We supply machine builders, who fit our motors into the feed axes of their machine tools. They need a compact AC servo motor that drives a ballscrew or a belt pulley directly, reverses all day, and needs no attention between bearing changes. It bolts to a standard face, often in a tight corner. Coolant mist and chips reach it, and no fan may blow on it.

Their amplifiers are already chosen. These feed block currents from a 200 V DC link and expect three switched rotor-position signals on a 15 V supply, a three-phase speed voltage of 20 V per 1,000 rpm, and a thermistor input. Signals leave by a 12-pole round connector and power by an M20 cable entry. Machine position is measured elsewhere.

This is a middle-priced product: cost matters, but a stopped machine costs more. We have turning, milling, grinding, press, welding, winding, painting and assembly shops, and can buy castings, forgings, extrusions, sintered parts, mouldings, magnets and electronics.

| Need | Target or limit |
|---|---|
| Volume | 5,000 a year |
| Torque | 2.2 Nm continuous, 10 Nm peak for acceleration |
| Speed, power class | 2,000 rpm, 0.5 kW |
| Shaft load | 400 N radial at the middle of the shaft end, 100 N axial |
| Bearing life | 20,000 h at full load and speed |
| Mounting face | IEC 60072 FF115: spigot 95 j6 x 3, four 9 mm holes on a 115 mm circle, bolted from behind |
| Shaft end | 19 k6 x 40, key 6 x 6 x 32, M6 centre thread |
| Room behind the face | 300 mm, with fittings, without cables |
| Room across | 130 mm wide; 110 mm above the shaft axis |
| Mass | 7.5 kg |
| Surroundings | IP64, 40 °C |

---

The brief gives me two load cases. The electrical one is 2.2 Nm held continuously at up to 2,000 rpm with no fan, and 10 Nm in bursts. The mechanical one is a belt pulling 400 N at the middle of the shaft end, 20 mm in front of the mounting face, with 100 N along the shaft. The mounting face and shaft end are fixed, so I start with the space between them and the 300 mm limit.

**Getting 2.2 Nm into the length**

I put permanent magnets on the rotor, because then all the copper sits in the stator, next to the outside air. The magnets are samarium-cobalt arcs, 3 mm thick, with a remanence of 0.9 T. The stator bore is 57.6 mm and the magnets' outside is 56, so the magnetic gap is 0.8 mm. A 0.3 mm glass band takes part of it and leaves 0.5 mm of running clearance. The field is 0.9 × 3 / 3.8 = 0.71 T at the magnet. I count on about 0.61 T at the bore after spreading, slot mouths and heat.

The stack is 100 sheets of 0.5 mm, with 18 slots for six poles. Nine coils of 64 turns span three slots each, three in series to a phase. Two phases carry current at a time, so 768 conductors × 0.61 T × 0.05 m × 0.0288 m gives 0.67 Nm/A. I take 0.65 after skew and leakage. Then 2.2 Nm needs 3.4 A, 10 Nm needs at least 15.4 A, and 2,000 rpm induces 0.65 × 209 = 136 V, which fits under the 200 V link.

Ferrite magnets would be cheaper. At about 0.4 T they need some 2.25 times the stack for the same current, or 62 mm more. The motor reaches 271 mm behind its face with its fittings, so ferrite would make it 333 and break the limit.

The teeth are parallel and 4.9 mm wide. They carry 0.61 × 10.05 / 4.9 = 1.25 T, well short of saturation at rated load. At the peak, 64 × 15.4 A across 3.8 mm adds 0.33 T at the bore and drives some teeth to 1.9 T, which saturates them. Four rotor cores, each turned 5° further than the last, skew the magnets by one slot pitch and smooth the torque at low feed. The cores are identical sintered pieces with four keyways; each sits on the one shaft key by a different keyway. The press fit carries the torque, over 30 Nm at its loosest 0.009 mm, and the key only clocks them.

**A wide body behind a small face**

The customer's bolts go in from behind, on a radius of 57.5 mm. A body slim enough to leave room for M8 washers all along its length could measure only about 99 mm across the diagonals, which leaves a 93 mm stack. The slots would lose 3.5 of their 13 mm depth at the widest end, a third of their area. I would have to buy that back with a longer stack and more magnet. So I keep a 100 mm stack in a 115 mm square body, and put a narrow neck between it and the flange. The neck isn't wasted: the front bearing and its retainer sit inside it.

The housing is a 6063 extrusion, 122 mm long. A casting that long, with 1° of draft, would be 2 mm thicker a side at one end, while an extrusion has constant walls and gives me four corner channels free. Four M5 tie rods run through these and clamp both shields to the housing. They lie outside the O-rings and end in blind holes, so they open no leak.

The stack is shrunk into the housing, which carries both torque and heat. With the tolerances, the interference is 0.135 to 0.27 mm. Heating to 200 °C opens the bore by about 0.42 mm, so the stack drops in to its shoulder.

An M4 set screw through the right wall backs up the fit. Without it, a stack that came loose in the heat could spin, tear its live leads and leave the axis unbraked. The screw's 2.5 mm dog point stands in a notch of the stack, where 10 Nm puts 10 / 0.05 = 200 N on it, or 41 MPa in shear. Locking compound seals its thread against coolant.

At 5,000 a year, both shields, the terminal box, its lid and the rear cover are A380 die castings. I give them draft, put 0.5 mm of stock where they are turned, and core some of the holes. The sheets come from a progressive die, half a million a year.

**The belt's pull**

The bearing centres are 158 mm apart and the load acts 43 mm in front of the first. The front bearing carries 400 × 201 / 158 = 509 N and the rear 109 N. I choose a 6005 in front and a 6203 behind. A wave spring presses the rear one forward with 85 N. With 100 N of outside thrust added to that, the front bearing's equivalent load is about 0.56 × 509 + 1.9 × 185 = 640 N. At a rating of 11 kN this gives (11,000 / 640)³ = 5,100 million turns, or 42,000 h at 2,000 rpm. A thin-section bearing of the same bore, rated at about 4.3 kN, would last under 5,000 h.

The front bearing must locate the rotor. If the spring alone did so, a 100 N push would overcome its 85 N. A steel retainer therefore clamps the outer ring. The rotor hides it during assembly, so its four screws come through from the front, and a tongue on it runs between two cast rails to line up the holes. The rear bearing floats, since an aluminium housing outgrows the steel shaft by about 0.12 mm over 158 mm at 65 K.

The shaft's highest bending stress is at the 18.6 mm grinding relief behind the shaft end. It sees 8,000 / 632 = 13 MPa in bending and 8 MPa in shear at 10 Nm. Even tripled for the notch, these combine to 57 MPa, which is little against the 250 MPa or so that C45 bears in endless reversed bending. The shaft end, the bearings and the order of assembly set its diameters, not strength.

**What the amplifier wants to know**

An encoder or resolver would need a converter that the customer's amplifier lacks. A brushed tachogenerator would wear, and gives one voltage where the amplifier wants three phases. I use a bought brushless three-phase one of 20 V per 1,000 rpm, and three latching Hall switches on a small board. Both read magnet rings on a hub behind the rear bearing. The switches stand 40° apart over a six-pole ring, so the state changes every 20°, as block current needs. The shaft's keyseats lie in one line, which clocks the rings to the rotor magnets. The carrier turns 5° either way to trim the rest.

**Leads, sealing and assembly**

Three 1.5 mm² leads leave the winding at the rear. They pass through a grommet in the rear shield, over the feedback unit and up through a second grommet to M4 studs in the terminal box. A thermistor bead lies in an end turn of each phase. Its lead unplugs from the board, and so does the signal socket's, so no wire is cut in service. Sponge gaskets seal the box, lid and rear cover; metal stops limit their squeeze and keep the screws tight.

The wound stator is shrunk in first, and its set screw is turned in until it lies 1 mm below the surface. The rotor is then fixed in the front shield and guided into the bore against the magnets' pull. The rear shield follows with its rods, whose nuts go on behind the flange corners with an open spanner. Feedback, box, leads and covers come last.

**Against the brief**

- Continuous torque: to be tested. Copper takes 3.4² × 5.5 Ω = 64 W hot and iron an estimated 14 W. The sides and rear give about 0.11 m², which at 11 W/m²K means a rise near 65 K.
- Peak torque: not yet shown at low speed, where saturation lifts 10 Nm above 15.4 A by an amount still to be worked out, and missed at full speed. Even cold, 136 V + 15.4 × 4 Ω = 198 V uses up the link, before inductance. The peak fades towards 2,000 rpm. Before release the coils must get fewer turns of thicker wire, their number worked out with the inductance; every current then rises in proportion, so the buyer must first tell me what peak the amplifiers can give. The model doesn't have these coils yet.
- Speed: not yet shown at rated torque, which needs 136 V + 3.4 A × 5.5 Ω = 155 V before inductance; that share must be worked out with the new coils. Power is 2.2 × 209 = 461 W, which is 0.5 kW only as the class is rounded.
- Shaft load and bearing life: met for fatigue, 42,000 h against 20,000, but not shown for the grease. Near 105 °C ordinary grease keeps about a fifth of its life at 70 °C, so the bearings must be ordered with a high-temperature one, not in the model yet, and its life worked out and tested. Whether the seal's lip lasts as long without attention is also to be tested.
- Face and shaft end: met, with spigot 95 j6 x 3, four 9 mm holes on 115 mm, shaft end 19 k6 x 40, key 6 x 6 x 32 and thread M6.
- Room: met. It takes 271 of 300 mm behind the face, 117 of 130 mm across the rating plate's rivets, and just under 100 of 110 mm above the axis.
- Mass: met, at an estimated 6.5 of 7.5 kg.
- Signals and connections: met by layout; the speed voltage is to be tested.
- IP64 at 40 °C: to be tested.
- Cost at 5,000 a year: not costed.

Three weak spots remain. The shrink fit relies on the iron staying cooler than the winding. At the 145 °C trip I expect the stack near 115 °C, where the loosest fit keeps about 0.025 mm; if everything soaked to 145 °C, that fit would let go. The set screw would still keep the stack from spinning, but with 0.25 mm of play either way, and a loose stack sheds its heat worse. Before release I must find how hot the stack can get, and raise the sheets' lower size limit until the loosest fit holds there. There is no holding brake, so a vertical axis needs its own; I have yet to ask the buyer whether there is one. And the tie-rod nuts take no straight driver, which slows assembly.

design.py (build123d, millimetres) builds the pieces and their assembly, and ends with product, the parts list, where each made piece names the folder of its shop programs. Its other words: bodies: what moves as one, the first standing still; joins: how the copies of a body hold; joints: a tree, each at 0 in the pose drawn; cables: drawn only; order: each copy with the way it comes from, and how far; show: about six seconds of the product at work; stands: false if it is held, hung or bolted down; mounted: what a wall, door or bench holds; in_place: wound, tied or threaded where it sits; carries: the load of its use; yearly: how many are made in a year; spec: the ratings, loads, sizes and flows of such a product; drives: what moves each axis; tools: tool points with their payload; tolerances: datums, sizes and fits that matter, by piece. Part 1 of 3:

FILE: design.py
"""Brushless AC servo motor, 115 mm frame: six poles, 2.2 Nm, 2000 rpm, with tachogenerator and Hall switches."""

from functools import cache
from math import cos, radians, sin, sqrt, tan

from build123d import *


# Round pieces have their own Z along the shaft, pointing rearward, and their own Y up.
# A name that ends in _Y is a distance behind the flange face.

# Body
BODY, BODY_R = 115, 19
AXIS_HEIGHT = BODY / 2
HOUSING_Y, REAR_SHIELD_Y = 46, 168
HOUSING_LENGTH = REAR_SHIELD_Y - HOUSING_Y
HOUSING_WALL, PASSAGE_TIP_R, ROD_CHANNEL_D, ROD_CHANNEL_MOUTH = 3, 1.5, 6, 4
REGISTER_D, REGISTER_LENGTH, REGISTER_BORE = 106, 6, 99
ORING_CORD, ORING_GROOVE_D, ORING_GROOVE_W, ORING_AT = 2, 103, 2.7, 2.8
ORING_LEAD_D, ORING_LEAD = 107.6, 1.4
ROD_PITCH, ROD_D, ROD_LENGTH, ROD_THREAD, ROD_Y = 93, 5, 144, 14, 33.8
STOCK = 0.5  # machining stock on the castings
DRAFT = 2
CORED_D = 3.9  # cast lead of a drilled hole
LEAD_IN = 0.5
SLIP, REGISTER_PLAY = 0.04, 0.08  # clearance of pilots, and of the shields in the housing
GASKET, GASKET_FITTED = 1.5, 1  # cast stops at the screws set the squeeze
GROMMET_WALL, GROMMET_FLANGE, GROMMET_BEAD, GROMMET_PLAY = 1, 1.5, 0.4, 0.3
CLEAR = {3: 3.4, 4: 4.5, 5: 5.5}
PITCH = {3: 0.5, 4: 0.7, 5: 0.8, 6: 1}
WASHER = {3: (3.2, 7, 0.5), 4: (4.3, 9, 0.8), 5: (5.3, 10, 1)}  # ISO 7089: bore, outside, thickness
LOCK_T = 0.5  # DIN 137 spring washers and DIN 6798 toothed washers, pressed flat
TOOTHED = {3: (6, 9), 4: (8, 11)}  # DIN 6798 A: outside, teeth
EARTH_LAND = 0.3  # depth of the spot faces that carry the earth current and are masked for painting
SEALING_RING = (4.2, 8, 1)  # DIN 7603 A 4 x 8
NUT = {4: (7, 3.2), 5: (8, 4.7), 10: (16, 5)}  # ISO 4032, M10 ISO 4035: across flats, height

# Front shield; the mounting face is IEC 60072 FF115
FLANGE, FLANGE_CORNER_D, FLANGE_T, FLANGE_DRAFT = 102, 138, 8, 2
SPIGOT_D, SPIGOT_H = 95, 3
SPIGOT_LIMITS = (-0.009, 0.013)  # j6
BOLT_CIRCLE, BOLT_HOLE, BOLT_SINK = 115, 9, 10.5
RECESS_D, RECESS_FLOOR_Y, WEB = 89, 6.2, 2.8
FRONT_HUB_D, FRONT_HUB_Y = 40, 1
FACE_RIBS, FACE_RIB_W, RECESS_LEAN = 8, 2.4, 1.5
SCREW_BOSS_D, SCREW_BOSS_Y, SCREW_SEAT_D = 13, 3, 9.4
NECK_FRONT, NECK_REAR = 46.5, 48  # from the axis to the diagonal flats
NECK_WALL = 3.2
PLATE_Y, NUT_SEAT_Y, NUT_SEAT_D = 39.2, 40.3, 13
NECK_RIB_W, NECK_RIB_Y, NECK_BLEND, POCKET_BLEND = 5, 12, 2.5, 4
BEARING_HUB_D = 55
RETAINER_CIRCLE = 55
RETAINER_D, RETAINER_BORE, RETAINER_T, RETAINER_NIP = 68, 30, 6, 0.2
RETAINER_SPIGOT, RETAINER_PLAY, RING_RELIEF_D, RING_RELIEF = 1.8, 0.1, 41, 1
TONGUE_W, TONGUE_R, TONGUE_PLAY = 10, 44, 0.5
RAIL_W, RAIL_R, RAIL_Y, RAIL_DRAFT = 2, 39, 50, 1.5
SEAL_D, SEAL_W, SEAL_Y, SEAL_STOP_D = 35, 7, 5, 31  # DIN 3760 25 x 35 x 7

# Bearings: bore, outside, width, ball; their seats in the shields are H6
FRONT_BEARING, FRONT_BEARING_Y = (25, 47, 12, 6.4), 17  # 6005
REAR_BEARING, REAR_BEARING_Y = (17, 40, 12, 6.7), 175  # 6203
RETAINER_Y = FRONT_BEARING_Y + FRONT_BEARING[2]
HUB_FACE_Y = RETAINER_Y + RETAINER_SPIGOT - RETAINER_NIP  # short of the retainer's plate, so that its spigot clamps the outer ring
SPRING_Y = REAR_BEARING_Y + REAR_BEARING[2]
SPRING_D, SPRING_BORE, SPRING_FITTED, SPRING_T = 39.5, 33, 2, 0.5
# DIN 471 circlips: groove diameter, groove width, thickness, outside
FRONT_CLIP, REAR_CLIP = (23.9, 1.3, 1.2, 29.9), (16.2, 1.1, 1, 20.8)
CLIP_ROOM = 2.5

# Rear shield and cover
REAR_LENGTH, REAR_R, REAR_TAPER = 66, 21, 0.7
REAR_WALL, REAR_WEB, REAR_ROOM_DRAFT = 3, 3.5, 0.9
COVER_SCREWS, COLUMN_D, ROD_BOSS_D, ROD_BOSS_H = 96, 8.8, 9.5, 16.5
REAR_HUB_D, REAR_HUB_BORE = 48, 30
WINDOW, WINDOW_UP = (40, 12), 40  # way for the winding's leads
DIMPLE_D, DIMPLE_Y, DIMPLE_DOWN, DIMPLE_DEPTH = 14, 182, 6, 0.6
COVER_Y = REAR_SHIELD_Y + REAR_LENGTH + GASKET_FITTED
COVER_H, COVER_EDGE_R, COVER_SEAT = 5, 3.5, 2
MOUTH_R = 4  # corners of the openings under lid and cover
CAP_WALL = 2.2  # lid and rear cover alike

# Terminal box; places inside it are counted from its middle
BOX_Y, BOX_Z = 209.5, BODY + GASKET_FITTED
BOX_W, BOX_L, BOX_H, BOX_R, BOX_DRAFT = 82, 64, 34, 4, 5
BOX_WALL, BOX_FLOOR = 3.5, 3
PAD_TOP_W, PAD_FOOT_W, PAD_LEAN = 26, 21, 0.5
REAR_PAD_W = 66
LID_Z, LID_H, LID_EDGE_R = BOX_Z + BOX_H + GASKET_FITTED, 6, 3.2
LID_SCREWS, LID_SEAT, LID_NOTCH_R = (73, 55), 3, 5.2
ENTRY_H, ENTRY_X, ENTRY_THREAD, ENTRY_SEAT_D, ENTRY_PITCH = 18, 18, 20, 26, 1.5  # EN 60423 M20 x 1.5
PLUG_THREAD, PLUG_D, PLUG_SEAT_D = 16, 20, 22  # EN 60423 M16 x 1.5
ENTRY_SEAT, PLUG_SEAT = BOX_L / 2 - 0.6, BOX_W / 2 - 0.6
BOX_SCREWS, BOX_FOOT_D, FOOT_LAND_D, SCREW_LAND_D = (54, 36), 7, 8, 10
BOX_FOOT_H, BOX_SCREW_SEAT = GASKET_FITTED + EARTH_LAND, BOX_FLOOR - EARTH_LAND
LEAD_SLOT, LEAD_SLOT_AT, LEAD_SLOT_DEPTH = (42, 11, 3), 10, 7.5  # through floor, gasket and roof
BLOCK_AT, BLOCK, BLOCK_SCREWS = (0, -8.5), (67, 13, 6), 54
BLOCK_BOSS_D, BLOCK_RECESS, BLOCK_PLAY = 6.5, 1.5, 0.4  # two bosses of the box stand in recesses under the block
BOSS_H, STUD_PITCH, STUD_HEAD_POCKET = 9, 14, 3
BLOCK_BOSS_H = BOSS_H + BLOCK_RECESS
BARRIER_T, BARRIER_L, BARRIER_H = 2.4, 21, 11
EARTH_AT = (-28.5, 5)
LUG_T, LUG_REACH, LUG_AXIS = 0.8, 11, 2

# Rating plate
PLATE, PLATE_T, RATING_Y, RATING_UP = (72, 26), 0.5, 86, 25
RIVET_PITCH, RIVET_D = 64, 2

# Stator
STATOR_D, STATOR_BORE, SHEET, SHEETS, STACK_Y = 100, 57.6, 0.5, 100, 80
STACK = SHEET * SHEETS
# The housing is shrunk on at 200 C, and still grips the smallest stack at the thermistors' trip
STATOR_GRIP, SEAT_SPARE, EXTRUDED_BORE, ENTRY_BORE = 0.18, 3, 98.5, 102
STATOR_LIMITS = (-0.01, 0.09)  # the blank grows as its die wears
STATOR_SEAT_D = STATOR_D - STATOR_GRIP
SLOTS, SLOT_MOUTH, SLOT_TOP, SLOT_BOTTOM, SLOT_TOP_W, SLOT_R = 18, 2.2, 30, 43, 5.6, 1.5
NOTCHES, NOTCH_W, NOTCH_DEPTH = 6, 3, 2  # three take the weld seams, three the fingers of the jig that clocks the stack to the tie rods' channels
# A set screw through the housing's right wall stands in one of the fingers' notches and keeps the stack from turning
STACK_SCREW_D, STACK_SCREW_Y, STACK_SCREW_SINK = 4, STACK_Y + STACK / 2, 1
LINER_T, CUFF = 0.5, 2
SLOT_LENGTH = STACK + 2 * CUFF
WEDGE_T, WEDGE_R, WEDGE_LAP = 0.5, 1, 2.5  # the lap inside the liner is the creepage path from copper to iron
COILS, BUNDLE_D, TAPE_T, TAPE_GAP_D = 9, 7, 0.3, 3
COIL_TURNS, WIRE_D = 64, 0.71
SLOT_SIDE = 180 / SLOTS  # the slot opens by this angle a side, so the teeth are parallel
PHASE_COILS = (1, 2, 3)  # the first coils of U, V and W, which take the leads and the thermistors
THERMISTOR_D, THERMISTOR_LENGTH, THERMISTOR_ALONG, THERMISTOR_OUT = 3, 8, 0.65, 1.2
# The middle line of a coil's end turn: degrees on from its first slot, radius, height above the cuff
END_TURN = [(0, 38, 0), (1.5, 36.8, 9), (11, 36.8, 17.5), (23, 40, 19.5), (38, 43.8, 16), (53, 42.3, 9), (60, 38, 0)]
COIL_START, COIL_FINISH = 3, 2  # the points of END_TURN at which a coil's two ends come out

# Rotor
CORE_D, CORE_BORE, CORE_GRIP, GLUE_PLAY = 50, 25, 0.03, 0.1
POLES, MAGNET_RINGS, MAGNET_T, MAGNET_ARC, SKEW_STEP = 6, 4, 3, 54, 5
MAGNET_LENGTH, POLE_PITCH = STACK / MAGNET_RINGS, 360 / POLES
CORE_RIB_W, CORE_RIB_H, CORE_KEYWAY_TO, INDEX_D, INDEX_R = 2.4, 1.2, 14.3, 3, 19.5
CORE_KEY_PLAY = 0.2  # the keyways stay as sintered: the key clocks a core within half a degree, and the press fit carries its torque
# Each core sits on the key by another of its four keyways, which turns its magnets one step further
CORE_KEYWAYS = [pocket * POLE_PITCH - ring * SKEW_STEP for ring, pocket in enumerate((0, 1, 3, 4))]
BAND_T, BALANCE_T = 0.3, 2

# Commutation. The keys clock all magnets: both feedback rings have a north pole over the key, and the rotor's
# north lies half its skew further on. So the middles of coils U, V and W lie as much further on than the three Hall switches.
KEY_TURN = 270  # the keys point down
HALL_R, HALL_STEP, HALL_MIDDLE = 15, 40, 90
STATOR_TURN = HALL_MIDDLE + (MAGNET_RINGS - 1) * SKEW_STEP / 2 - END_TURN[-1][0] / 2 - PHASE_COILS[1] * 360 / COILS

# Shaft; the end is IEC 60072 19 k6 x 40, its M6 centre thread that of DIN 332 without the short counterbore
SHAFT_END_D, SHAFT_END = 19, 40
END_THREAD, END_THREAD_DEPTH, END_SINK = 6, 16, 8
K_FIT = 0.01  # k6, on the shaft end and under the bearings
K6, K6_SMALL, P6 = (0.002, 0.015), (0.001, 0.012), (0.022, 0.035)  # ISO 286 limits: k6 over and under 18, p6 under the rotor cores
TRACK_D, TRACK_LEAD = 24.95, 1.5  # the shoulder at the flange face and the seal's track, 25 h9: the bearing slips over it
SHOULDER_D, COLLAR_D, COLLAR_GAP, REAR_SHOULDER_D = 29, 32, 1, 22
RELIEF, RELIEF_W, CORE_RELIEF_W, TAIL_CENTRE = 0.2, 1.5, 1, 4
HUB_Y, HUB_LENGTH, HUB_BORE = 194, 21, 12
TAIL_THREAD, TAIL_PITCH, TAIL_RELIEF_D, TAIL_RELIEF_W, TAIL_Y = 10, 0.75, 8.8, 2, 222
# DIN 6885 A keys: width and height, length, middle, floor of the keyseat from the axis
END_KEY = (6, 32, -SHAFT_END / 2, 6)
CORE_KEY, HUB_KEY, KEYWAY_TO = (4, 45, STACK_Y + STACK / 2, 10), (4, 12, 203, 3.5), 7.8

# Feedback unit
HUB_D, HUB_FLANGE_D, HUB_FLANGE, HUB_NOSE_D, HUB_FLAT = 26, 29, 6, 22, 1
RING_D, TACHO_RING_W, HALL_RING_W = 34, 10, 3
TACHO_D, TACHO_BORE, TACHO_STACK, TACHO_Y, TACHO_HEAD, TACHO_WINDING_R = 60, 35, 8, 201, 4, 22.5
CARRIER_Y, CARRIER_D, CARRIER_H, CARRIER_FLOOR, CARRIER_ROOM_D = 192, 64.5, 17, 3, 57
TACHO_LUG_W, TACHO_LUG_H, TACHO_LUG_PLAY, TACHO_LUG_TURN = 4, 2.2, 0.15, HALL_MIDDLE + 180
PILOT_D, PILOT_H = 40, 2.5
CLAMP_R, TIMING = 45, 10
BOARD_Y, BOARD_D, BOARD_BORE, BOARD_T = 218, 80, 22, 1.6
POST_R, POST_D, POST_ANGLES = 35, 7, (90, 210, 330)
# Two cast pins locate the board. They are not quite opposite, so it goes on one way only; their posts stop short of it
PIN_ANGLES, PIN_HOLE, PIN_PLAY, PIN_H, PIN_LEAD, PIN_POST_GAP = (0, 165), 3.5, 0.3, 3, 0.8, 0.5
HEADER_R, HEADER_H, HEADER_MOUTH, HEADER_PITCH, PLUG_PROUD = 28.5, 4.8, 5, 2, 2  # JST PH and PHD, side entry
# Angle on the board, poles in a row, depth. The signal plug has two rows, so that it passes the socket's tapped hole
HEADERS = {"Signal": (62, 6, 9.5), "Tacho": (300, 4, 7.6), "Thermistor": (120, 2, 7.6)}


def slope(degrees):
    return tan(radians(degrees))


def polar(radius, degrees):
    return radius * cos(radians(degrees)), radius * sin(radians(degrees))


def corners(width, length):
    return [(sx * width / 2, sy * length / 2) for sx, sy in ((1, 1), (-1, 1), (-1, -1), (1, -1))]


DIAGONALS = (45, 135, 225, 315)
SIDES = (0, 90, 180, 270)
ROD_PLACES = corners(ROD_PITCH, ROD_PITCH)
COVER_PLACES = corners(COVER_SCREWS, COVER_SCREWS)
BOLT_PLACES = [polar(BOLT_CIRCLE / 2, a) for a in DIAGONALS]
RETAINER_PLACES = [polar(RETAINER_CIRCLE / 2, a) for a in SIDES]
CLAMP_PLACES = [polar(CLAMP_R, a) for a in DIAGONALS]
POST_PLACES = [polar(POST_R, a) for a in POST_ANGLES]
PIN_PLACES = [polar(POST_R, a) for a in PIN_ANGLES]
PIN_HOLE_PLACES = [(-x, y) for x, y in PIN_PLACES]  # the board faces the carrier
STUD_OFFSETS = (-STUD_PITCH, 0, STUD_PITCH)
STUD_PLACES = [(BLOCK_AT[0] + x, BLOCK_AT[1]) for x in STUD_OFFSETS]
BLOCK_SCREW_PLACES = [(BLOCK_AT[0] + s * BLOCK_SCREWS / 2, BLOCK_AT[1]) for s in (-1, 1)]
RIVET_YS = (RATING_Y - RIVET_PITCH / 2, RATING_Y + RIVET_PITCH / 2)
STACK_SCREW_UP = polar(STATOR_D / 2, STATOR_TURN + SLOT_SIDE + 180)[1]  # the height of the notch on the right
# Blind tapped holes: thread, its depth
ROD_TAP, COVER_TAP, CLAMP_TAP, LID_TAP, POST_TAP = (5, 12), (3, 8), (4, 10), (4, 10), (3, 8)


# Sketches and cutters that several pieces share


def half_section(*points):
    """The half section of a round piece, from (diameter, z) corners."""
    with BuildSketch(Plane.XZ) as section:
        Polygon(*[(d / 2, z) for d, z in points], align=None)
    return section.sketch


def turned(*points):
    """A round boss or recess, from the (diameter, z) corners of its half section."""
    with BuildPart() as solid:
        revolve(half_section(*points), Axis.Z)
    return solid.part


def ring_section(bore, outside, z0, z1, edge=0.0):
    """The half section of a ring, with its edges broken."""
    with BuildSketch(Plane.XZ) as section:
        with Locations((bore / 2, z0)):
            Rectangle((outside - bore) / 2, z1 - z0, align=Align.MIN)
        if edge:
            chamfer(section.vertices(), edge)
    return section.sketch


def discs(places, d, z=0.0):
    with BuildSketch(Plane.XY.offset(z)) as sketch:
        with Locations(*places):
            Circle(d / 2)
    return sketch.sketch


def spokes(angles, r0, r1, width, z):
    with BuildSketch(Plane.XY.offset(z)) as sketch:
        for angle in angles:
            with Locations(polar((r0 + r1) / 2, angle)):
                Rectangle(r1 - r0, width, rotation=angle)
    return sketch.sketch


def corner_lobes(places, radius):
    """A round end about each corner screw, running out through both sides of its corner."""
    with BuildSketch() as sketch:
        for x, y in places:
            with Locations((x + 2 * radius * x / abs(x), y + 2 * radius * y / abs(y))):
                RectangleRounded(6 * radius, 6 * radius, radius)
    return sketch.sketch


def gasket_stops(outline, places, screw):
    """The corners of a cap that bear metal on metal round its screws; the gasket runs inside them."""
    with BuildSketch() as sketch:
        add(outline)
        add(corner_lobes(places, 0.4 * CLEAR[screw]), mode=Mode.INTERSECT)
    return sketch.sketch


def diagonal_lobes(d):
    """A round end about each tie rod, running out along its diagonal."""
    with BuildSketch() as sketch:
        with PolarLocations(ROD_PITCH / sqrt(2) + d, 4, DIAGONALS[0]):
            SlotCenterToCenter(2 * d, d)
    return sketch.sketch


def radial_plane(degrees):
    """The plane through the axis at this angle: x runs outward, y along the axis."""
    return Plane((0, 0, 0), x_dir=(*polar(1, degrees), 0), z_dir=(*polar(1, degrees - 90), 0))


def drill_depth(thread, depth):
    """How deep the tap drill goes at its full diameter."""
    return depth + 2 * PITCH[thread]


def tapped_hole(thread, depth):
    """A blind tapped hole from z = 0 down, with its drill's run-out and point."""
    core, end = thread - PITCH[thread], drill_depth(thread, depth)
    with BuildPart() as hole:
        revolve(half_section((0, 0), (thread, 0), (thread, -depth), (core, -depth), (core, -end), (0, -end - core / 2 * slope(20))), Axis.Z)
    return hole.part


def edges_at(part, z):
    return part.edges().filter_by(lambda e: abs(e.bounding_box().min.Z - z) < 1e-3 and abs(e.bounding_box().max.Z - z) < 1e-3)


def register_profile(z, way):
    """A shield's register, from its lead-in to the joint face at z; it points along way."""
    d = REGISTER_D - REGISTER_PLAY
    return [(d - 2 * LEAD_IN, z + way * REGISTER_LENGTH), (d, z + way * (REGISTER_LENGTH - LEAD_IN)), (d, z)]


def register_cut(z, way):
    """What the lathe takes off round the register, with the O-ring's groove."""
    groove = z + way * ORING_AT
    with BuildSketch(Plane.XZ) as section:
        Polygon(*[(d / 2, h) for d, h in register_profile(z, way)[::way]], *[(BODY, z), (BODY, z + way * REGISTER_LENGTH)][::way], align=None)
        with Locations((ORING_GROOVE_D / 2, groove)):
            Rectangle(2 * ORING_CORD, ORING_GROOVE_W, align=(Align.MIN, Align.CENTER))
    return section.sketch


def cast_register(z, way):
    """The register ring as cast, standing on the joint face at z."""
    lean = 2 * REGISTER_LENGTH * slope(DRAFT)
    outline = [(REGISTER_BORE - 2 * lean, 0), (REGISTER_D + 2 * STOCK + lean, 0), (REGISTER_D + 2 * STOCK, REGISTER_LENGTH), (REGISTER_BORE, REGISTER_LENGTH)]
    return half_section(*[(dia, z + way * h) for dia, h in outline])


# Front shield


def neck_pocket(degrees):
    """The room for a bolt head and a spanner behind one flange corner, drafted along its diagonal."""
    out, corner = BODY, FLANGE_CORNER_D / 2
    with BuildSketch(radial_plane(degrees)) as sketch:
        Polygon((NECK_FRONT, FLANGE_T + (corner - NECK_FRONT) * slope(FLANGE_DRAFT)), (out, FLANGE_T - (out - corner) * slope(FLANGE_DRAFT)),
                (out, PLATE_Y + (out - NECK_REAR) * slope(DRAFT)), (NECK_REAR, PLATE_Y), align=None)
        fillet(sketch.vertices().sort_by(Axis.X)[1], POCKET_BLEND)
        fillet(sketch.vertices().sort_by(Axis.X)[0], 1.2)
    return sketch.sketch


def plate_draft(degrees):
    """The wedge that the same draft takes off the front of the rear plate."""
    with BuildSketch(radial_plane(degrees)) as sketch:
        Polygon((0, 0), (BODY, 0), *[(r, PLATE_Y + (r - NECK_REAR) * slope(DRAFT)) for r in (BODY, 0)], align=None)
    return sketch.sketch


def neck_blend(degrees):
    """The cove where one flat of the neck runs into the rear plate."""
    with BuildSketch(radial_plane(degrees)) as sketch:
        with Locations((FLANGE / 2, PLATE_Y)):
            Rectangle(2 * NECK_BLEND, 2 * NECK_BLEND)
        with Locations((FLANGE / 2 + NECK_BLEND + 0.1, PLATE_Y - NECK_BLEND + 0.1)):
            Circle(NECK_BLEND + 0.15, mode=Mode.SUBTRACT)
    return sketch.sketch


def neck_rib():
    """A wedge on the +X flat of the neck, rising from the flange's height to the body's."""
    with BuildPart() as rib:
        with BuildSketch(Plane.XZ):
            run = (PLATE_Y - 0.5 - NECK_RIB_Y) / (BODY - FLANGE) * 2
            Polygon((FLANGE / 2 - 2, NECK_RIB_Y - run), (FLANGE / 2 - 1, NECK_RIB_Y - run), (BODY / 2, PLATE_Y - 0.5), (BODY / 2, PLATE_Y + 1), (FLANGE / 2 - 2, PLATE_Y + 1), align=None)
        extrude(amount=NECK_RIB_W, both=True)
        with BuildSketch() as flanks:
            with Locations((FLANGE / 2, 0)):
                Rectangle(BODY - FLANGE + 2, NECK_RIB_W)
                Rectangle(BODY - FLANGE, 2 * NECK_RIB_W - 1, align=(Align.MAX, Align.CENTER))
            fillet(flanks.vertices().sort_by_distance((FLANGE / 2, 0, 0))[:2], 1.2)
        extrude(amount=HOUSING_Y, mode=Mode.INTERSECT)
    return rib.part


def face_pockets():
    """The eight pockets between the ribs of the flange face."""
    with BuildPart() as pockets:
        with BuildSketch() as sketch:
            Circle(RECESS_D / 2 - RECESS_LEAN - 0.1)
            Circle(FRONT_HUB_D / 2, mode=Mode.SUBTRACT)
            with PolarLocations(RECESS_D / 4, FACE_RIBS, 180 / FACE_RIBS):
                Rectangle(RECESS_D / 2, FACE_RIB_W, mode=Mode.SUBTRACT)
            fillet(sketch.vertices(), 1.8)
        extrude(amount=RECESS_FLOOR_Y, taper=DRAFT + 1)
        fillet(edges_at(pockets, RECESS_FLOOR_Y), 1)
    return pockets.part


def screw_bosses():
    """Four bosses that run out from the hub, each with a sunk seat for a retainer screw."""
    with BuildPart() as bosses:
        with BuildSketch(Plane.XY.offset(SCREW_BOSS_Y)) as sketch:
            add(discs(RETAINER_PLACES, SCREW_BOSS_D))
            add(spokes(SIDES, FRONT_HUB_D / 2 - 1.5, RETAINER_CIRCLE / 2, SCREW_SEAT_D, 0))
            fillet(sketch.vertices().filter_by(lambda v: FRONT_HUB_D / 2 < Vector(v).length < RETAINER_CIRCLE / 2), 1.5)
        extrude(amount=RECESS_FLOOR_Y + 1 - SCREW_BOSS_Y, taper=-DRAFT - 1)
        extrude(discs(RETAINER_PLACES, SCREW_SEAT_D, SCREW_BOSS_Y), RECESS_FLOOR_Y - SCREW_BOSS_Y, taper=2 * DRAFT + 1, mode=Mode.SUBTRACT)
    return bosses.part


def retainer_rails():
    """Two rails on the neck's floor catch the retainer's tongue before the bearing enters, and close in on it by their draft."""
    gap = TONGUE_W + TONGUE_PLAY + 2 * (RAIL_Y - HUB_FACE_Y) * slope(RAIL_DRAFT)
    wall = (FLANGE - NECK_WALL) / 2
    with BuildPart() as rails:
        with BuildSketch(Plane.XY.offset(RAIL_Y)):
            with Locations((0, -(RAIL_R + wall) / 2)):
                with GridLocations(gap + RAIL_W, 0, 2, 1):
                    RectangleRounded(RAIL_W, wall - RAIL_R, 0.8)
        extrude(amount=RECESS_FLOOR_Y + WEB - RAIL_Y - 1, taper=-RAIL_DRAFT)
        chamfer(edges_at(rails, RAIL_Y), LEAD_IN)
    return rails.part


def neck_room():
    """The octagonal hollow behind the web."""
    with BuildPart() as room:
        with BuildSketch(Plane.XY.offset(HOUSING_Y + REGISTER_LENGTH)) as sketch:
            Rectangle(FLANGE - 2 * NECK_WALL + 1, FLANGE - 2 * NECK_WALL + 1)
            Rectangle(2 * (NECK_REAR - NECK_WALL), 2 * (NECK_REAR - NECK_WALL), rotation=45, mode=Mode.INTERSECT)
            fillet(sketch.vertices(), 14)
        extrude(amount=RECESS_FLOOR_Y + WEB - HOUSING_Y - REGISTER_LENGTH, taper=1.5)
        fillet(edges_at(room, RECESS_FLOOR_Y + WEB), 1)
    return room.part


@cache
def front_shield_casting():
    floor, hub_top, bore = RECESS_FLOOR_Y + WEB, HUB_FACE_Y + STOCK, FRONT_BEARING[1] - 2 * STOCK
    clip = FRONT_BEARING_Y - CLIP_ROOM + STOCK
    with BuildPart() as shield:
        # Rear plate
        with BuildSketch(Plane.XY.offset(HOUSING_Y + STOCK)):
            RectangleRounded(BODY, BODY, BODY_R)
        extrude(amount=-10)
        for angle in DIAGONALS:
            extrude(plate_draft(angle), BODY, both=True, mode=Mode.SUBTRACT)
        # Flange and neck
        with BuildSketch(Plane.XY.offset(-STOCK)) as outline:
            Rectangle(FLANGE, FLANGE)
            Circle(FLANGE_CORNER_D / 2, mode=Mode.INTERSECT)
            fillet(outline.vertices(), 3)
        extrude(amount=NUT_SEAT_Y + 2)
        for angle in SIDES:
            extrude(neck_blend(angle), FLANGE / 3, both=True)
        for angle in DIAGONALS:
            extrude(neck_pocket(angle), FLANGE / 2, both=True, mode=Mode.SUBTRACT)
        with PolarLocations(0, 4):
            add(neck_rib())
        extrude(Pos(0, 0, NUT_SEAT_Y) * diagonal_lobes(NUT_SEAT_D), -2, mode=Mode.SUBTRACT)
        # Spigot, recess and ribbed face
        revolve(half_section((0, 0), (SPIGOT_D + 3 * STOCK, 0), (SPIGOT_D + 2 * STOCK, -SPIGOT_H - STOCK), (0, -SPIGOT_H - STOCK)), Axis.Z)
        revolve(half_section((0, FRONT_HUB_Y), (RECESS_D - 2 * RECESS_LEAN, FRONT_HUB_Y), (RECESS_D, -SPIGOT_H - STOCK), (0, -SPIGOT_H - STOCK)), Axis.Z, mode=Mode.SUBTRACT)
        add(face_pockets(), mode=Mode.SUBTRACT)
        add(screw_bosses())
        # Register, hollow, bearing hub with its screw bosses and ribs
        revolve(cast_register(HOUSING_Y, 1), Axis.Z)
        add(neck_room(), mode=Mode.SUBTRACT)
        with BuildSketch(Plane.XY.offset(hub_top)) as hub:
            Circle(BEARING_HUB_D / 2 - 1)
            with Locations(*RETAINER_PLACES):
                Circle(4.5)
            fillet(hub.vertices().filter_by(lambda v: abs(v.X * v.Y) > 1), 3)
        extrude(amount=floor - hub_top - 1, taper=-DRAFT)
        extrude(spokes(DIAGONALS, BEARING_HUB_D / 2 - 2, NECK_FRONT - 2, FACE_RIB_W, RETAINER_Y - 3), floor - RETAINER_Y + 2, taper=-DRAFT)
        add(retainer_rails())
        # Cored bores
        extrude(discs(RETAINER_PLACES, CORED_D, RECESS_FLOOR_Y), 10, taper=DRAFT + 1, mode=Mode.SUBTRACT)
        revolve(half_section((0, 0), (SEAL_D - 2 * STOCK, 0), (SEAL_D - 4 * STOCK, SEAL_Y + SEAL_W - STOCK), (SEAL_STOP_D - 3 * STOCK, SEAL_Y + SEAL_W - STOCK),
                             (SEAL_STOP_D - 2 * STOCK, clip), (RING_RELIEF_D - 3 * STOCK, clip), (RING_RELIEF_D - 2 * STOCK, FRONT_BEARING_Y + STOCK),
                             (bore - 1, FRONT_BEARING_Y + STOCK), (bore, hub_top), (0, hub_top)), Axis.Z, mode=Mode.SUBTRACT)
    return shield.part


SPIGOT_PROFILE = [(SPIGOT_D - 2 * LEAD_IN, -SPIGOT_H), (SPIGOT_D, LEAD_IN - SPIGOT_H), (SPIGOT_D, 0)]
SEAL_PROFILE = [(SEAL_D + 2 * LEAD_IN, FRONT_HUB_Y), (SEAL_D, FRONT_HUB_Y + 1), (SEAL_D, SEAL_Y + SEAL_W), (SEAL_STOP_D, SEAL_Y + SEAL_W)]
FRONT_SEAT_PROFILE = [(FRONT_BEARING[1] + 2 * LEAD_IN, HUB_FACE_Y), (FRONT_BEARING[1], HUB_FACE_Y - LEAD_IN), (FRONT_BEARING[1], FRONT_BEARING_Y),
                      (RING_RELIEF_D, FRONT_BEARING_Y), (RING_RELIEF_D, FRONT_BEARING_Y - CLIP_ROOM), (SEAL_STOP_D, FRONT_BEARING_Y - CLIP_ROOM)]


def make_front_shield():
    with BuildPart() as shield:
        add(front_shield_casting())
        revolve(half_section((0, -SPIGOT_H), *SPIGOT_PROFILE, (2 * BODY, 0), (2 * BODY, -2 * SPIGOT_H), (0, -2 * SPIGOT_H)), Axis.Z, mode=Mode.SUBTRACT)
        revolve(register_cut(HOUSING_Y, 1), Axis.Z, mode=Mode.SUBTRACT)
        revolve(half_section((0, FRONT_HUB_Y), *SEAL_PROFILE, *FRONT_SEAT_PROFILE[::-1], (RETAINER_D, HUB_FACE_Y), (RETAINER_D, HUB_FACE_Y + 1), (0, HUB_FACE_Y + 1)), Axis.Z, mode=Mode.SUBTRACT)
        with Locations(*[Location((x, y, 0), (180, 0, 0)) for x, y in BOLT_PLACES]):
            CounterSinkHole(BOLT_HOLE / 2, BOLT_SINK / 2, 2 * FLANGE_T, 90)
        extrude(discs(ROD_PLACES, CLEAR[ROD_D], HOUSING_Y), PLATE_Y - HOUSING_Y, mode=Mode.SUBTRACT)
        extrude(discs(RETAINER_PLACES, CLEAR[4], HUB_FACE_Y), -HUB_FACE_Y, mode=Mode.SUBTRACT)
    return shield.part


# Housing


def housing_section():
    """The extrusion: a rounded square with a round bore and four corner passages."""
    with BuildSketch() as passages:
        RectangleRounded(BODY - 2 * HOUSING_WALL, BODY - 2 * HOUSING_WALL, BODY_R - HOUSING_WALL)
        Circle(REGISTER_D / 2 + HOUSING_WALL - STOCK, mode=Mode.SUBTRACT)
        fillet(passages.vertices().sort_by_distance((0, 0, 0))[:8], PASSAGE_TIP_R)
    with BuildSketch() as section:
        RectangleRounded(BODY, BODY, BODY_R)
        Circle(EXTRUDED_BORE / 2, mode=Mode.SUBTRACT)
        add(passages.sketch, mode=Mode.SUBTRACT)
        # An open channel round each tie rod clocks the housing to the shields
        with PolarLocations(ROD_PITCH / sqrt(2) + 1, 4, DIAGONALS[0]):
            RectangleRounded(ROD_CHANNEL_D + 4.5, ROD_CHANNEL_D + 4.5, 2.5)
        with PolarLocations(ROD_PITCH / sqrt(2), 4, DIAGONALS[0]):
            Circle(ROD_CHANNEL_D / 2, mode=Mode.SUBTRACT)
            Rectangle(ROD_CHANNEL_D, ROD_CHANNEL_MOUTH, align=(Align.MAX, Align.CENTER), mode=Mode.SUBTRACT)
    return section.sketch


MOUTH_PROFILE = [(ORING_LEAD_D, 0), (REGISTER_D, ORING_LEAD), (REGISTER_D, REGISTER_LENGTH + 0.5)]
STACK_FRONT = STACK_Y - HOUSING_Y
SEAT_END = STACK_FRONT + STACK + SEAT_SPARE  # the stack stops at its front shoulder only, so its height is free
HOUSING_REAR_PROFILE = [*[(d, HOUSING_LENGTH - z) for d, z in MOUTH_PROFILE], (ENTRY_BORE, HOUSING_LENGTH - MOUTH_PROFILE[-1][1]),
                        (ENTRY_BORE, SEAT_END + 4 * LEAD_IN), (STATOR_SEAT_D, SEAT_END), (STATOR_SEAT_D, STACK_FRONT)]


def make_housing():
    with BuildPart() as housing:
        extrude(housing_section(), HOUSING_LENGTH)
        for profile in (MOUTH_PROFILE, HOUSING_REAR_PROFILE):
            revolve(half_section((0, profile[0][1]), *profile, (0, profile[-1][1])), Axis.Z, mode=Mode.SUBTRACT)
        with BuildSketch(Plane.YZ.offset(-BODY / 2)):
            with Locations(*[(RATING_UP, y - HOUSING_Y) for y in RIVET_YS]):
                Circle(RIVET_D / 2)
        extrude(amount=HOUSING_WALL + 1, mode=Mode.SUBTRACT)
        # Tapped hole for the stack's set screw
        extrude(Plane.YZ.offset(-BODY / 2) * discs([(STACK_SCREW_UP, STACK_SCREW_Y - HOUSING_Y)], STACK_SCREW_D), (BODY - STATOR_D) / 2 + 1, mode=Mode.SUBTRACT)
    return housing.part


def make_tie_rod():
    with BuildPart() as rod:
        extrude(discs([(0, 0)], ROD_D), ROD_LENGTH)
        chamfer(rod.edges().filter_by(GeomType.CIRCLE), LEAD_IN)
    return rod.part


def make_rating_plate():
    with BuildPart() as plate:
        with BuildSketch():
            RectangleRounded(*PLATE, 1)
            with GridLocations(RIVET_PITCH, 0, 2, 1):
                Circle(RIVET_D / 2 + 0.1, mode=Mode.SUBTRACT)
        extrude(amount=PLATE_T)
    return plate.part


# Rear shield and cover


def rear_outline():
    """The body at the cover joint. Sides and bottom have drawn in by their draft; the top stays level for the box."""
    with BuildSketch() as sketch:
        with Locations((0, REAR_TAPER / 2)):
            RectangleRounded(BODY - 2 * REAR_TAPER, BODY - REAR_TAPER, REAR_R)
    return sketch.sketch


def rear_opening(inset=0.0):
    """The mouth of the feedback chamber, between its four screw columns."""
    wall = REAR_WALL + MOUTH_R
    with BuildSketch() as sketch:
        with Locations((0, REAR_TAPER / 2)):
            RectangleRounded(BODY - 2 * REAR_TAPER - 2 * wall, BODY - REAR_TAPER - 2 * wall, REAR_R - wall)
        add(corner_lobes(COVER_PLACES, COLUMN_D / 2 + MOUTH_R), mode=Mode.SUBTRACT)
        offset(amount=MOUTH_R - inset)
    return sketch.sketch


CARRIER_SEAT = CARRIER_Y - REAR_SHIELD_Y
SPRING_SEAT = SPRING_Y + SPRING_FITTED - REAR_SHIELD_Y
BOX_ON_SHIELD = BOX_Y - REAR_SHIELD_Y
SCREW_PAD = 7  # the roof's thickness under the box screws
ROOF = Plane((0, BODY / 2, BOX_ON_SHIELD), x_dir=(-1, 0, 0), z_dir=(0, 1, 0))


def roof_slot():
    """The drafted way for the leads through the rear shield's roof."""
    with BuildPart() as slot:
        with BuildSketch(ROOF):
            with Locations((0, LEAD_SLOT_AT)):
                RectangleRounded(*LEAD_SLOT)
        extrude(amount=-SCREW_PAD, taper=2 * DRAFT)
    return slot.part


def feedback_chamber():
    with BuildPart() as room:
        extrude(Pos(0, 0, REAR_LENGTH + STOCK) * rear_opening(), REAR_WEB - REAR_LENGTH - STOCK, taper=REAR_ROOM_DRAFT)
        fillet(edges_at(room, REAR_WEB), 1.5)
    return room.part


@cache
def rear_shield_casting():
    end, seat, bore = REAR_LENGTH + STOCK, CARRIER_SEAT + STOCK, REAR_BEARING[1] - 2 * STOCK
    with BuildPart() as shield:
        with BuildSketch(Plane.XY.offset(-STOCK)):
            RectangleRounded(BODY, BODY, REAR_R)
        with BuildSketch(Plane.XY.offset(end)):
            add(rear_outline())
        loft(ruled=True)
        add(feedback_chamber(), mode=Mode.SUBTRACT)
        revolve(cast_register(0, -1), Axis.Z)
        # Cored bosses for the tie rods
        extrude(discs(ROD_PLACES, ROD_BOSS_D, ROD_BOSS_H), 1 - ROD_BOSS_H, taper=-DRAFT)
        extrude(discs(ROD_PLACES, CORED_D, -STOCK), ROD_TAP[1], taper=DRAFT + 1, mode=Mode.SUBTRACT)
        # Pads under the roof for the box screws
        with BuildSketch(Plane.XY.offset(REAR_LENGTH - 2)):
            with Locations(*[(s * BOX_SCREWS[0] / 2, BODY / 2 - 4.4) for s in (-1, 1)]):
                RectangleRounded(8, 5, 1.5)
        extrude(amount=REAR_WEB - REAR_LENGTH + 1, taper=-REAR_ROOM_DRAFT)
        # Bearing hub, and the carrier's pilot, bosses and ribs
        revolve(half_section((0, REAR_WEB), (REAR_HUB_D + 3.5, REAR_WEB), (REAR_HUB_D + 1.5, REAR_WEB + 1), (REAR_HUB_D, seat), (PILOT_D + 3 * STOCK, seat),
                             (PILOT_D + 2 * STOCK, CARRIER_SEAT + PILOT_H), (0, CARRIER_SEAT + PILOT_H)), Axis.Z)
        extrude(discs(CLAMP_PLACES, 8, seat), REAR_WEB - seat - 1, taper=-DRAFT)
        extrude(spokes(DIAGONALS, REAR_HUB_D / 2 - 1, CLAMP_R, FACE_RIB_W, seat - 3), REAR_WEB - seat + 2, taper=-DRAFT)
        revolve(half_section((0, -STOCK), (bore, -STOCK), (bore - 1.2, SPRING_SEAT - STOCK), (REAR_HUB_BORE - 3 * STOCK, SPRING_SEAT - STOCK),
                             (REAR_HUB_BORE - STOCK, CARRIER_SEAT + PILOT_H), (0, CARRIER_SEAT + PILOT_H)), Axis.Z, mode=Mode.SUBTRACT)
        # Ways for the leads
        with BuildSketch(Plane.XY.offset(REAR_WEB)):
            with Locations((0, WINDOW_UP)):
                SlotOverall(*WINDOW)
        extrude(amount=-REAR_WEB - STOCK, taper=2 * DRAFT, mode=Mode.SUBTRACT)
        add(roof_slot(), mode=Mode.SUBTRACT)
    return shield.part


REAR_SEAT_PROFILE = [(REAR_BEARING[1] + 4 * LEAD_IN, -STOCK), (REAR_BEARING[1], 2 * LEAD_IN - STOCK), (REAR_BEARING[1], SPRING_SEAT),
                     (REAR_HUB_BORE, SPRING_SEAT), (REAR_HUB_BORE, CARRIER_SEAT + PILOT_H + 2)]
PILOT_PROFILE = [(PILOT_D - SLIP - 2 * LEAD_IN, CARRIER_SEAT + PILOT_H), (PILOT_D - SLIP, CARRIER_SEAT + PILOT_H - LEAD_IN), (PILOT_D - SLIP, CARRIER_SEAT)]
CLAMP_FACE_D = 2 * CLAMP_R + 10


def make_rear_shield():
    with BuildPart() as shield:
        add(rear_shield_casting())
        revolve(register_cut(0, -1), Axis.Z, mode=Mode.SUBTRACT)
        revolve(half_section((0, -STOCK), *REAR_SEAT_PROFILE, (0, REAR_SEAT_PROFILE[-1][1])), Axis.Z, mode=Mode.SUBTRACT)
        revolve(half_section((0, CARRIER_SEAT + PILOT_H), *PILOT_PROFILE, (CLAMP_FACE_D, CARRIER_SEAT), (CLAMP_FACE_D, REAR_LENGTH),
                             (2 * BODY, REAR_LENGTH), (2 * BODY, REAR_LENGTH + 1), (0, REAR_LENGTH + 1)), Axis.Z, mode=Mode.SUBTRACT)
        with Locations(*[Location((x, y, 0), (180, 0, 0)) for x, y in ROD_PLACES]):
            add(tapped_hole(*ROD_TAP), mode=Mode.SUBTRACT)
        with Locations(*[(x, y, REAR_LENGTH) for x, y in COVER_PLACES]):
            add(tapped_hole(*COVER_TAP), mode=Mode.SUBTRACT)
        with Locations(*[(x, y, CARRIER_SEAT) for x, y in CLAMP_PLACES]):
            add(tapped_hole(*CLAMP_TAP), mode=Mode.SUBTRACT)
        extrude(ROOF * discs(corners(*BOX_SCREWS), 4), -SCREW_PAD - 2, mode=Mode.SUBTRACT)
        # Bare lands under the box's feet
        extrude(ROOF * discs(corners(*BOX_SCREWS), FOOT_LAND_D), EARTH_LAND, both=True, mode=Mode.SUBTRACT)
        # Shallow round mark in the right side
        extrude(Plane.YZ.offset(DIMPLE_DEPTH - BODY / 2) * discs([(-DIMPLE_DOWN, DIMPLE_Y - REAR_SHIELD_Y)], DIMPLE_D), -1, mode=Mode.SUBTRACT)
    return shield.part


def make_rear_cover():
    with BuildPart() as cover:
        extrude(rear_outline(), COVER_H, taper=DRAFT + 1)
        fillet(edges_at(cover, COVER_H), COVER_EDGE_R)
        # Lowered corners, stops, locating lip and hollow
        extrude(Pos(0, 0, COVER_H + 1) * corner_lobes(COVER_PLACES, COLUMN_D / 2), COVER_SEAT - COVER_H - 1, taper=3 * DRAFT, mode=Mode.SUBTRACT)
        extrude(gasket_stops(rear_outline(), COVER_PLACES, 3), -GASKET_FITTED, taper=DRAFT + 1)
        extrude(rear_opening(0.4), -2, taper=3 * DRAFT)
        extrude(Pos(0, 0, -2) * rear_opening(2.1), COVER_H - CAP_WALL + 2, taper=3 * DRAFT, mode=Mode.SUBTRACT)
        fillet(edges_at(cover, COVER_H - CAP_WALL), 0.6)
        extrude(discs(COVER_PLACES, CLEAR[3] + 0.3, -GASKET_FITTED), COVER_SEAT + GASKET_FITTED, taper=DRAFT, mode=Mode.SUBTRACT)
    return cover.part


def make_cover_gasket():
    with BuildPart() as gasket:
        with BuildSketch():
            add(rear_outline())
            add(rear_opening(), mode=Mode.SUBTRACT)
            add(corner_lobes(COVER_PLACES, CLEAR[3] / 2), mode=Mode.SUBTRACT)
        extrude(amount=GASKET)
    return gasket.part


# Terminal box


def box_opening(inset=0.0, lobe=4.5):
    """The box's mouth, between its four screw columns."""
    with BuildSketch() as sketch:
        Rectangle(BOX_W - 2 * (BOX_WALL + MOUTH_R), BOX_L - 2 * (BOX_WALL + MOUTH_R))
        add(corner_lobes(corners(*LID_SCREWS), lobe + MOUTH_R), mode=Mode.SUBTRACT)
        offset(amount=MOUTH_R - inset)
    return sketch.sketch


def entry_pad(reach, width, degrees):
    """A nearly upright pad for a cable entry, flush with the rim and standing out of the drafted wall below."""
    with BuildPart() as pad:
        for z, out, w in ((0, reach - PAD_LEAN, width - PAD_TOP_W + PAD_FOOT_W), (BOX_H, reach, width)):
            with BuildSketch(Plane.XY.offset(z)):
                with Locations(polar(out / 2, degrees)):
                    Rectangle(out, w, rotation=degrees)
        loft(ruled=True)
    return pad.part


@cache
def terminal_box_casting():
    with BuildPart() as box:
        with BuildSketch(Plane.XY.offset(BOX_H)):
            RectangleRounded(BOX_W, BOX_L, BOX_R)
        extrude(amount=-BOX_H, taper=BOX_DRAFT)
        add(entry_pad(BOX_L / 2, PAD_TOP_W, 270))
        add(entry_pad(BOX_W / 2, PAD_TOP_W, 180))
        add(entry_pad(BOX_L / 2, REAR_PAD_W, 90))
        extrude(Pos(0, 0, BOX_H) * box_opening(), BOX_FLOOR - BOX_H, taper=BOX_DRAFT, mode=Mode.SUBTRACT)
        fillet(edges_at(box, BOX_FLOOR), 0.7)
        # Feet, bosses for the terminal block and the earth screw, and the way for the leads
        extrude(discs(corners(*BOX_SCREWS), BOX_FOOT_D), -BOX_FOOT_H - EARTH_LAND, taper=BOX_DRAFT)
        extrude(discs(BLOCK_SCREW_PLACES, BLOCK_BOSS_D, BLOCK_BOSS_H), 1 - BLOCK_BOSS_H, taper=-BOX_DRAFT)
        extrude(discs([EARTH_AT], 9, BOSS_H + EARTH_LAND), 1 - BOSS_H, taper=-BOX_DRAFT)
        with BuildSketch(Plane.XY.offset(BOX_FLOOR)):
            with Locations((0, LEAD_SLOT_AT)):
                RectangleRounded(*LEAD_SLOT)
        extrude(amount=-BOX_FLOOR, taper=BOX_DRAFT, mode=Mode.SUBTRACT)
    return box.part


REAR_ENTRIES = [Plane((s * ENTRY_X, ENTRY_SEAT, ENTRY_H), x_dir=(1, 0, 0), z_dir=(0, 1, 0)) for s in (-1, 1)]
SIDE_ENTRY = Plane((-PLUG_SEAT, 0, ENTRY_H), x_dir=(0, 0, 1), z_dir=(-1, 0, 0))
ENTRY_DEPTH = 6

def make_terminal_box():
    with BuildPart() as box:
        add(terminal_box_casting())
        # The earth path's bare faces: top of the earth boss, seats of the box screws, soles of the feet
        extrude(discs([EARTH_AT], SCREW_LAND_D, BOSS_H), 1, mode=Mode.SUBTRACT)
        extrude(discs(corners(*BOX_SCREWS), SCREW_LAND_D, BOX_SCREW_SEAT), 1, mode=Mode.SUBTRACT)
        extrude(discs(corners(*BOX_SCREWS), SCREW_LAND_D, -BOX_FOOT_H), -1, mode=Mode.SUBTRACT)
        with Locations(*[(x, y, BOX_H) for x, y in corners(*LID_SCREWS)]):
            add(tapped_hole(*LID_TAP), mode=Mode.SUBTRACT)
        extrude(discs(corners(*BOX_SCREWS), CLEAR[4]), BOX_FLOOR, both=True, mode=Mode.SUBTRACT)
        extrude(discs(BLOCK_SCREW_PLACES, 3), BLOCK_BOSS_H, mode=Mode.SUBTRACT)
        extrude(discs([EARTH_AT], 4), BOSS_H, mode=Mode.SUBTRACT)
        for seat, thread, spot in [*[(p, ENTRY_THREAD, ENTRY_SEAT_D) for p in REAR_ENTRIES], (SIDE_ENTRY, PLUG_THREAD, PLUG_SEAT_D)]:
            extrude(seat * discs([(0, 0)], spot), 2, mode=Mode.SUBTRACT)
            extrude(seat * discs([(0, 0)], thread), -ENTRY_DEPTH, mode=Mode.SUBTRACT)
    return box.part


def make_lid():
    with BuildPart() as lid:
        with BuildSketch() as outline:
            RectangleRounded(BOX_W, BOX_L, BOX_R)
        extrude(amount=LID_H, taper=DRAFT + 1)
        fillet(edges_at(lid, LID_H), LID_EDGE_R)
        extrude(Pos(0, 0, LID_H + 1) * corner_lobes(corners(*LID_SCREWS), LID_NOTCH_R), LID_SEAT - LID_H - 1, taper=3 * DRAFT, mode=Mode.SUBTRACT)
        # Stops, locating lip and hollow
        extrude(gasket_stops(outline.sketch, corners(*LID_SCREWS), 4), -GASKET_FITTED, taper=DRAFT + 1)
        extrude(box_opening(0.4, LID_NOTCH_R), -2, taper=3 * DRAFT)
        extrude(Pos(0, 0, -2) * box_opening(2.1, LID_NOTCH_R), LID_H - CAP_WALL + 2, taper=3 * DRAFT, mode=Mode.SUBTRACT)
        fillet(edges_at(lid, LID_H - CAP_WALL), 0.6)
        extrude(discs(corners(*LID_SCREWS), CLEAR[4] + 0.3, -GASKET_FITTED), LID_SEAT + GASKET_FITTED, taper=DRAFT, mode=Mode.SUBTRACT)
    return lid.part


def make_lid_gasket():
    with BuildPart() as gasket:
        with BuildSketch():
            RectangleRounded(BOX_W, BOX_L, BOX_R)
            add(box_opening(lobe=LID_NOTCH_R), mode=Mode.SUBTRACT)
            add(corner_lobes(corners(*LID_SCREWS), CLEAR[4] / 2), mode=Mode.SUBTRACT)
        extrude(amount=GASKET)
    return gasket.part


def make_box_gasket():
    """It ends with the rear shield, short of the box's rear edge."""
    shrink = 2 * BOX_H * slope(BOX_DRAFT)
    front, rear = (shrink - BOX_L) / 2, REAR_LENGTH - BOX_ON_SHIELD
    with BuildPart() as gasket:
        with BuildSketch():
            with Locations((0, (front + rear) / 2)):
                RectangleRounded(BOX_W - shrink, rear - front, 1)
            with Locations((0, LEAD_SLOT_AT)):
                RectangleRounded(*LEAD_SLOT, mode=Mode.SUBTRACT)
            with Locations(*corners(*BOX_SCREWS)):
                Circle(BOX_FOOT_D / 2, mode=Mode.SUBTRACT)
        extrude(amount=GASKET)
    return gasket.part


def grown(sketch, by, z=0.0):
    with BuildSketch(Plane.XY.offset(z)) as outline:
        add(sketch)
        offset(amount=by)
    return outline.sketch


def grommet(way, depth):
    """Lines a way through a wall: a flange on top, and a bead that springs out underneath."""
    with BuildPart() as liner:
        extrude(grown(way, GROMMET_FLANGE), GROMMET_WALL)
        extrude(grown(way, -GROMMET_PLAY), -depth)
        extrude(grown(way, GROMMET_BEAD, -depth), -GROMMET_FLANGE, taper=30)
        extrude(grown(way, -GROMMET_PLAY - GROMMET_WALL), 2 * depth, both=True, mode=Mode.SUBTRACT)
    return liner.part


def make_window_grommet():
    return grommet(SlotOverall(*WINDOW), REAR_WEB + STOCK)


def make_box_grommet():
    return grommet(RectangleRounded(*LEAD_SLOT), LEAD_SLOT_DEPTH)


def make_terminal_block():
    """Each stud stands between two barriers, which keep its lug from swinging toward a neighbour or a fixing screw;
    hexagon pockets keep the studs from turning, and two chamfered recesses locate the block on the box's bosses."""
    length, width, height = BLOCK
    studs, screws = [(x, 0) for x in STUD_OFFSETS], [(s * BLOCK_SCREWS / 2, 0) for s in (-1, 1)]
    seat = BLOCK_BOSS_D + BLOCK_PLAY
    mouth = seat + 2 * (BLOCK_RECESS - LEAD_IN) * slope(BOX_DRAFT)
    with BuildPart() as block:
        with BuildSketch() as base:
            Rectangle(length, width)
            Rectangle(len(studs) * STUD_PITCH + BARRIER_T + 1, BARRIER_L + 1)
            fillet(base.vertices(), 1.2)
        extrude(amount=height, taper=DRAFT)
        with BuildSketch(Plane.XY.offset(height)):
            with GridLocations(STUD_PITCH, 0, len(studs) + 1, 1):
                RectangleRounded(BARRIER_T, BARRIER_L, 1)
        extrude(amount=BARRIER_H, taper=DRAFT / 2)
        with BuildSketch():
            with Locations(*studs):
                RegularPolygon(NUT[4][0] / 2 + 0.2, 6, major_radius=False)
        extrude(amount=STUD_HEAD_POCKET, taper=DRAFT / 2, mode=Mode.SUBTRACT)
        extrude(discs(studs, CLEAR[4] + 0.1), height, taper=DRAFT / 2, mode=Mode.SUBTRACT)
        extrude(discs(screws, CLEAR[3] + 0.2), height, taper=DRAFT / 2, mode=Mode.SUBTRACT)
        with Locations(*screws):
            add(turned((0, 0), (mouth + 2 * LEAD_IN, 0), (mouth, LEAD_IN), (seat, BLOCK_RECESS), (0, BLOCK_RECESS)), mode=Mode.SUBTRACT)
    return block.part


def make_ring_lug():
    with BuildPart() as lug:
        with BuildSketch():
            Circle(4)
            Rectangle(3, LUG_REACH - 1, align=(Align.CENTER, Align.MIN))
            Circle(WASHER[4][0] / 2, mode=Mode.SUBTRACT)
        extrude(amount=LUG_T)
        extrude(Plane.XZ.offset(-LUG_REACH) * discs([(0, LUG_AXIS)], 3.6), 4.5)
    return lug.part


# Stator


def slot_half_width(x, inset):
    return SLOT_TOP_W / 2 + (x - SLOT_TOP) * slope(SLOT_SIDE) - inset / cos(radians(SLOT_SIDE))


def slot_shape(inset=0.0, top=SLOT_TOP):
    """One slot on +X, or what lies this far inside its walls."""
    bottom = SLOT_BOTTOM - inset
    near, far = slot_half_width(top, inset), slot_half_width(bottom, inset)
    with BuildSketch() as slot:
        Polygon((top, -near), (bottom, -far), (bottom, far), (top, near), align=None)
        fillet(slot.vertices().group_by(Axis.X)[-1], SLOT_R - inset)
    return slot.sketch


def wedge_shape(inset=0.0):
    """The outside of a wedge, under the tooth tips and inside the liner, or what lies this far inside it."""
    top, end = SLOT_TOP + inset, SLOT_TOP + WEDGE_LAP
    near, far = slot_half_width(top, LINER_T + inset), slot_half_width(end, LINER_T + inset)
    with BuildSketch() as wedge:
        Polygon((top, -near), (end, -far), (end, far), (top, near), align=None)
        fillet(wedge.vertices().group_by(Axis.X)[0], WEDGE_R - inset)
    return wedge.sketch


def make_stator_lamination():
    with BuildPart() as lamination:
        with BuildSketch():
            Circle(STATOR_D / 2)
            Circle(STATOR_BORE / 2, mode=Mode.SUBTRACT)
            with PolarLocations(0, SLOTS):
                add(slot_shape(), mode=Mode.SUBTRACT)
            with PolarLocations(SLOT_TOP, SLOTS):
                Rectangle(4, SLOT_MOUTH, mode=Mode.SUBTRACT)
            with PolarLocations(STATOR_D / 2, NOTCHES, SLOT_SIDE):
                RectangleRounded(2 * NOTCH_DEPTH, NOTCH_W, 0.5, mode=Mode.SUBTRACT)
        extrude(amount=SHEET)
    return lamination.part


def make_slot_liner():
    """Covers the slot's walls right up to the tooth tips."""
    with BuildPart() as liner:
        extrude(slot_shape(), SLOT_LENGTH)
        extrude(slot_shape(LINER_T), SLOT_LENGTH, mode=Mode.SUBTRACT)
    return liner.part


def make_slot_wedge():
    """A channel that closes the slot; its legs lap inside the liner."""
    with BuildPart() as wedge:
        extrude(wedge_shape(), SLOT_LENGTH)
        extrude(wedge_shape(WEDGE_T), SLOT_LENGTH, mode=Mode.SUBTRACT)
    return wedge.part


@cache
def end_turn(z, way):
    """The middle line of an end turn that leaves its slot at z."""
    with BuildLine() as line:
        Spline(*[(*polar(r, a), z + way * h) for a, r, h in END_TURN], tangents=((0, 0, way), (0, 0, -way)), tangent_scalars=(1.2, 1.2))
    return line.edges()[0]


def thermistor_bed():
    """Inside a rear end turn: z runs along the wires, and x out through the bundle's back."""
    line = end_turn(SLOT_LENGTH, 1)
    along = line % THERMISTOR_ALONG
    back = along.cross(Vector(0, 0, 1)).cross(along).normalized()
    return Plane(line @ THERMISTOR_ALONG + back * THERMISTOR_OUT, x_dir=back, z_dir=along)


def make_coil():
    """Its turns span three slots; each end turn climbs over one neighbour and passes outside the next."""
    with BuildPart() as coil:
        with BuildSketch():
            with Locations(Rot(0, 0, 0), Rot(0, 0, END_TURN[-1][0])):
                add(slot_shape(LINER_T, SLOT_TOP + WEDGE_LAP))
                add(wedge_shape(WEDGE_T))
        extrude(amount=SLOT_LENGTH)
        for z, way in ((0, -1), (SLOT_LENGTH, 1)):
            sweep(discs([(END_TURN[0][1], 0)], BUNDLE_D, z), end_turn(z, way))
        # The wires part round a thermistor in three coils; all nine are drawn so
        with BuildSketch(thermistor_bed()):
            with Locations((BUNDLE_D / 2, 0)):
                SlotCenterToCenter(BUNDLE_D, THERMISTOR_D + SLIP)
        extrude(amount=THERMISTOR_LENGTH / 2, both=True, mode=Mode.SUBTRACT)
    return coil.part


def end_turn_tape(z, way):
    """Tape wound half lapped round an end turn: it parts the phases where they cross, and the copper from the housing."""
    with BuildPart() as tape:
        for d, mode in ((BUNDLE_D + 2 * TAPE_T, Mode.ADD), (BUNDLE_D + SLIP, Mode.SUBTRACT)):
            sweep(discs([(END_TURN[0][1], 0)], d, z), end_turn(z, way), mode=mode)
    return tape.part


def make_front_coil_tape():
    return end_turn_tape(0, -1)


def make_rear_coil_tape():
    """The coil's ends and the thermistor's lead come out between its laps, drawn as holes."""
    with BuildPart() as tape:
        add(end_turn_tape(SLOT_LENGTH, 1))
        for angle, radius, height in (END_TURN[COIL_START], END_TURN[COIL_FINISH]):
            extrude(discs([polar(radius, angle)], TAPE_GAP_D, SLOT_LENGTH + height), BUNDLE_D, mode=Mode.SUBTRACT)
        with Locations(thermistor_bed().location * Rot(0, 90, 0)):
            Cylinder(TAPE_GAP_D / 2, BUNDLE_D, align=(Align.CENTER, Align.CENTER, Align.MIN), mode=Mode.SUBTRACT)
    return tape.part


def make_thermistor():
    with BuildPart() as bead:
        Cylinder(THERMISTOR_D / 2, THERMISTOR_LENGTH)
        fillet(bead.edges().filter_by(GeomType.CIRCLE), 0.6)
    return bead.part


# Rotor and bearings

CORE_Y, CORE_LENGTH = STACK_Y - BALANCE_T, STACK + 2 * BALANCE_T
FRONT_JOURNAL, REAR_JOURNAL = FRONT_BEARING[0] + K_FIT, REAR_BEARING[0] + K_FIT
COLLAR_Y = RETAINER_Y + RETAINER_T + COLLAR_GAP  # the collar keeps the retainer at its bearing, and backs it while its screws start
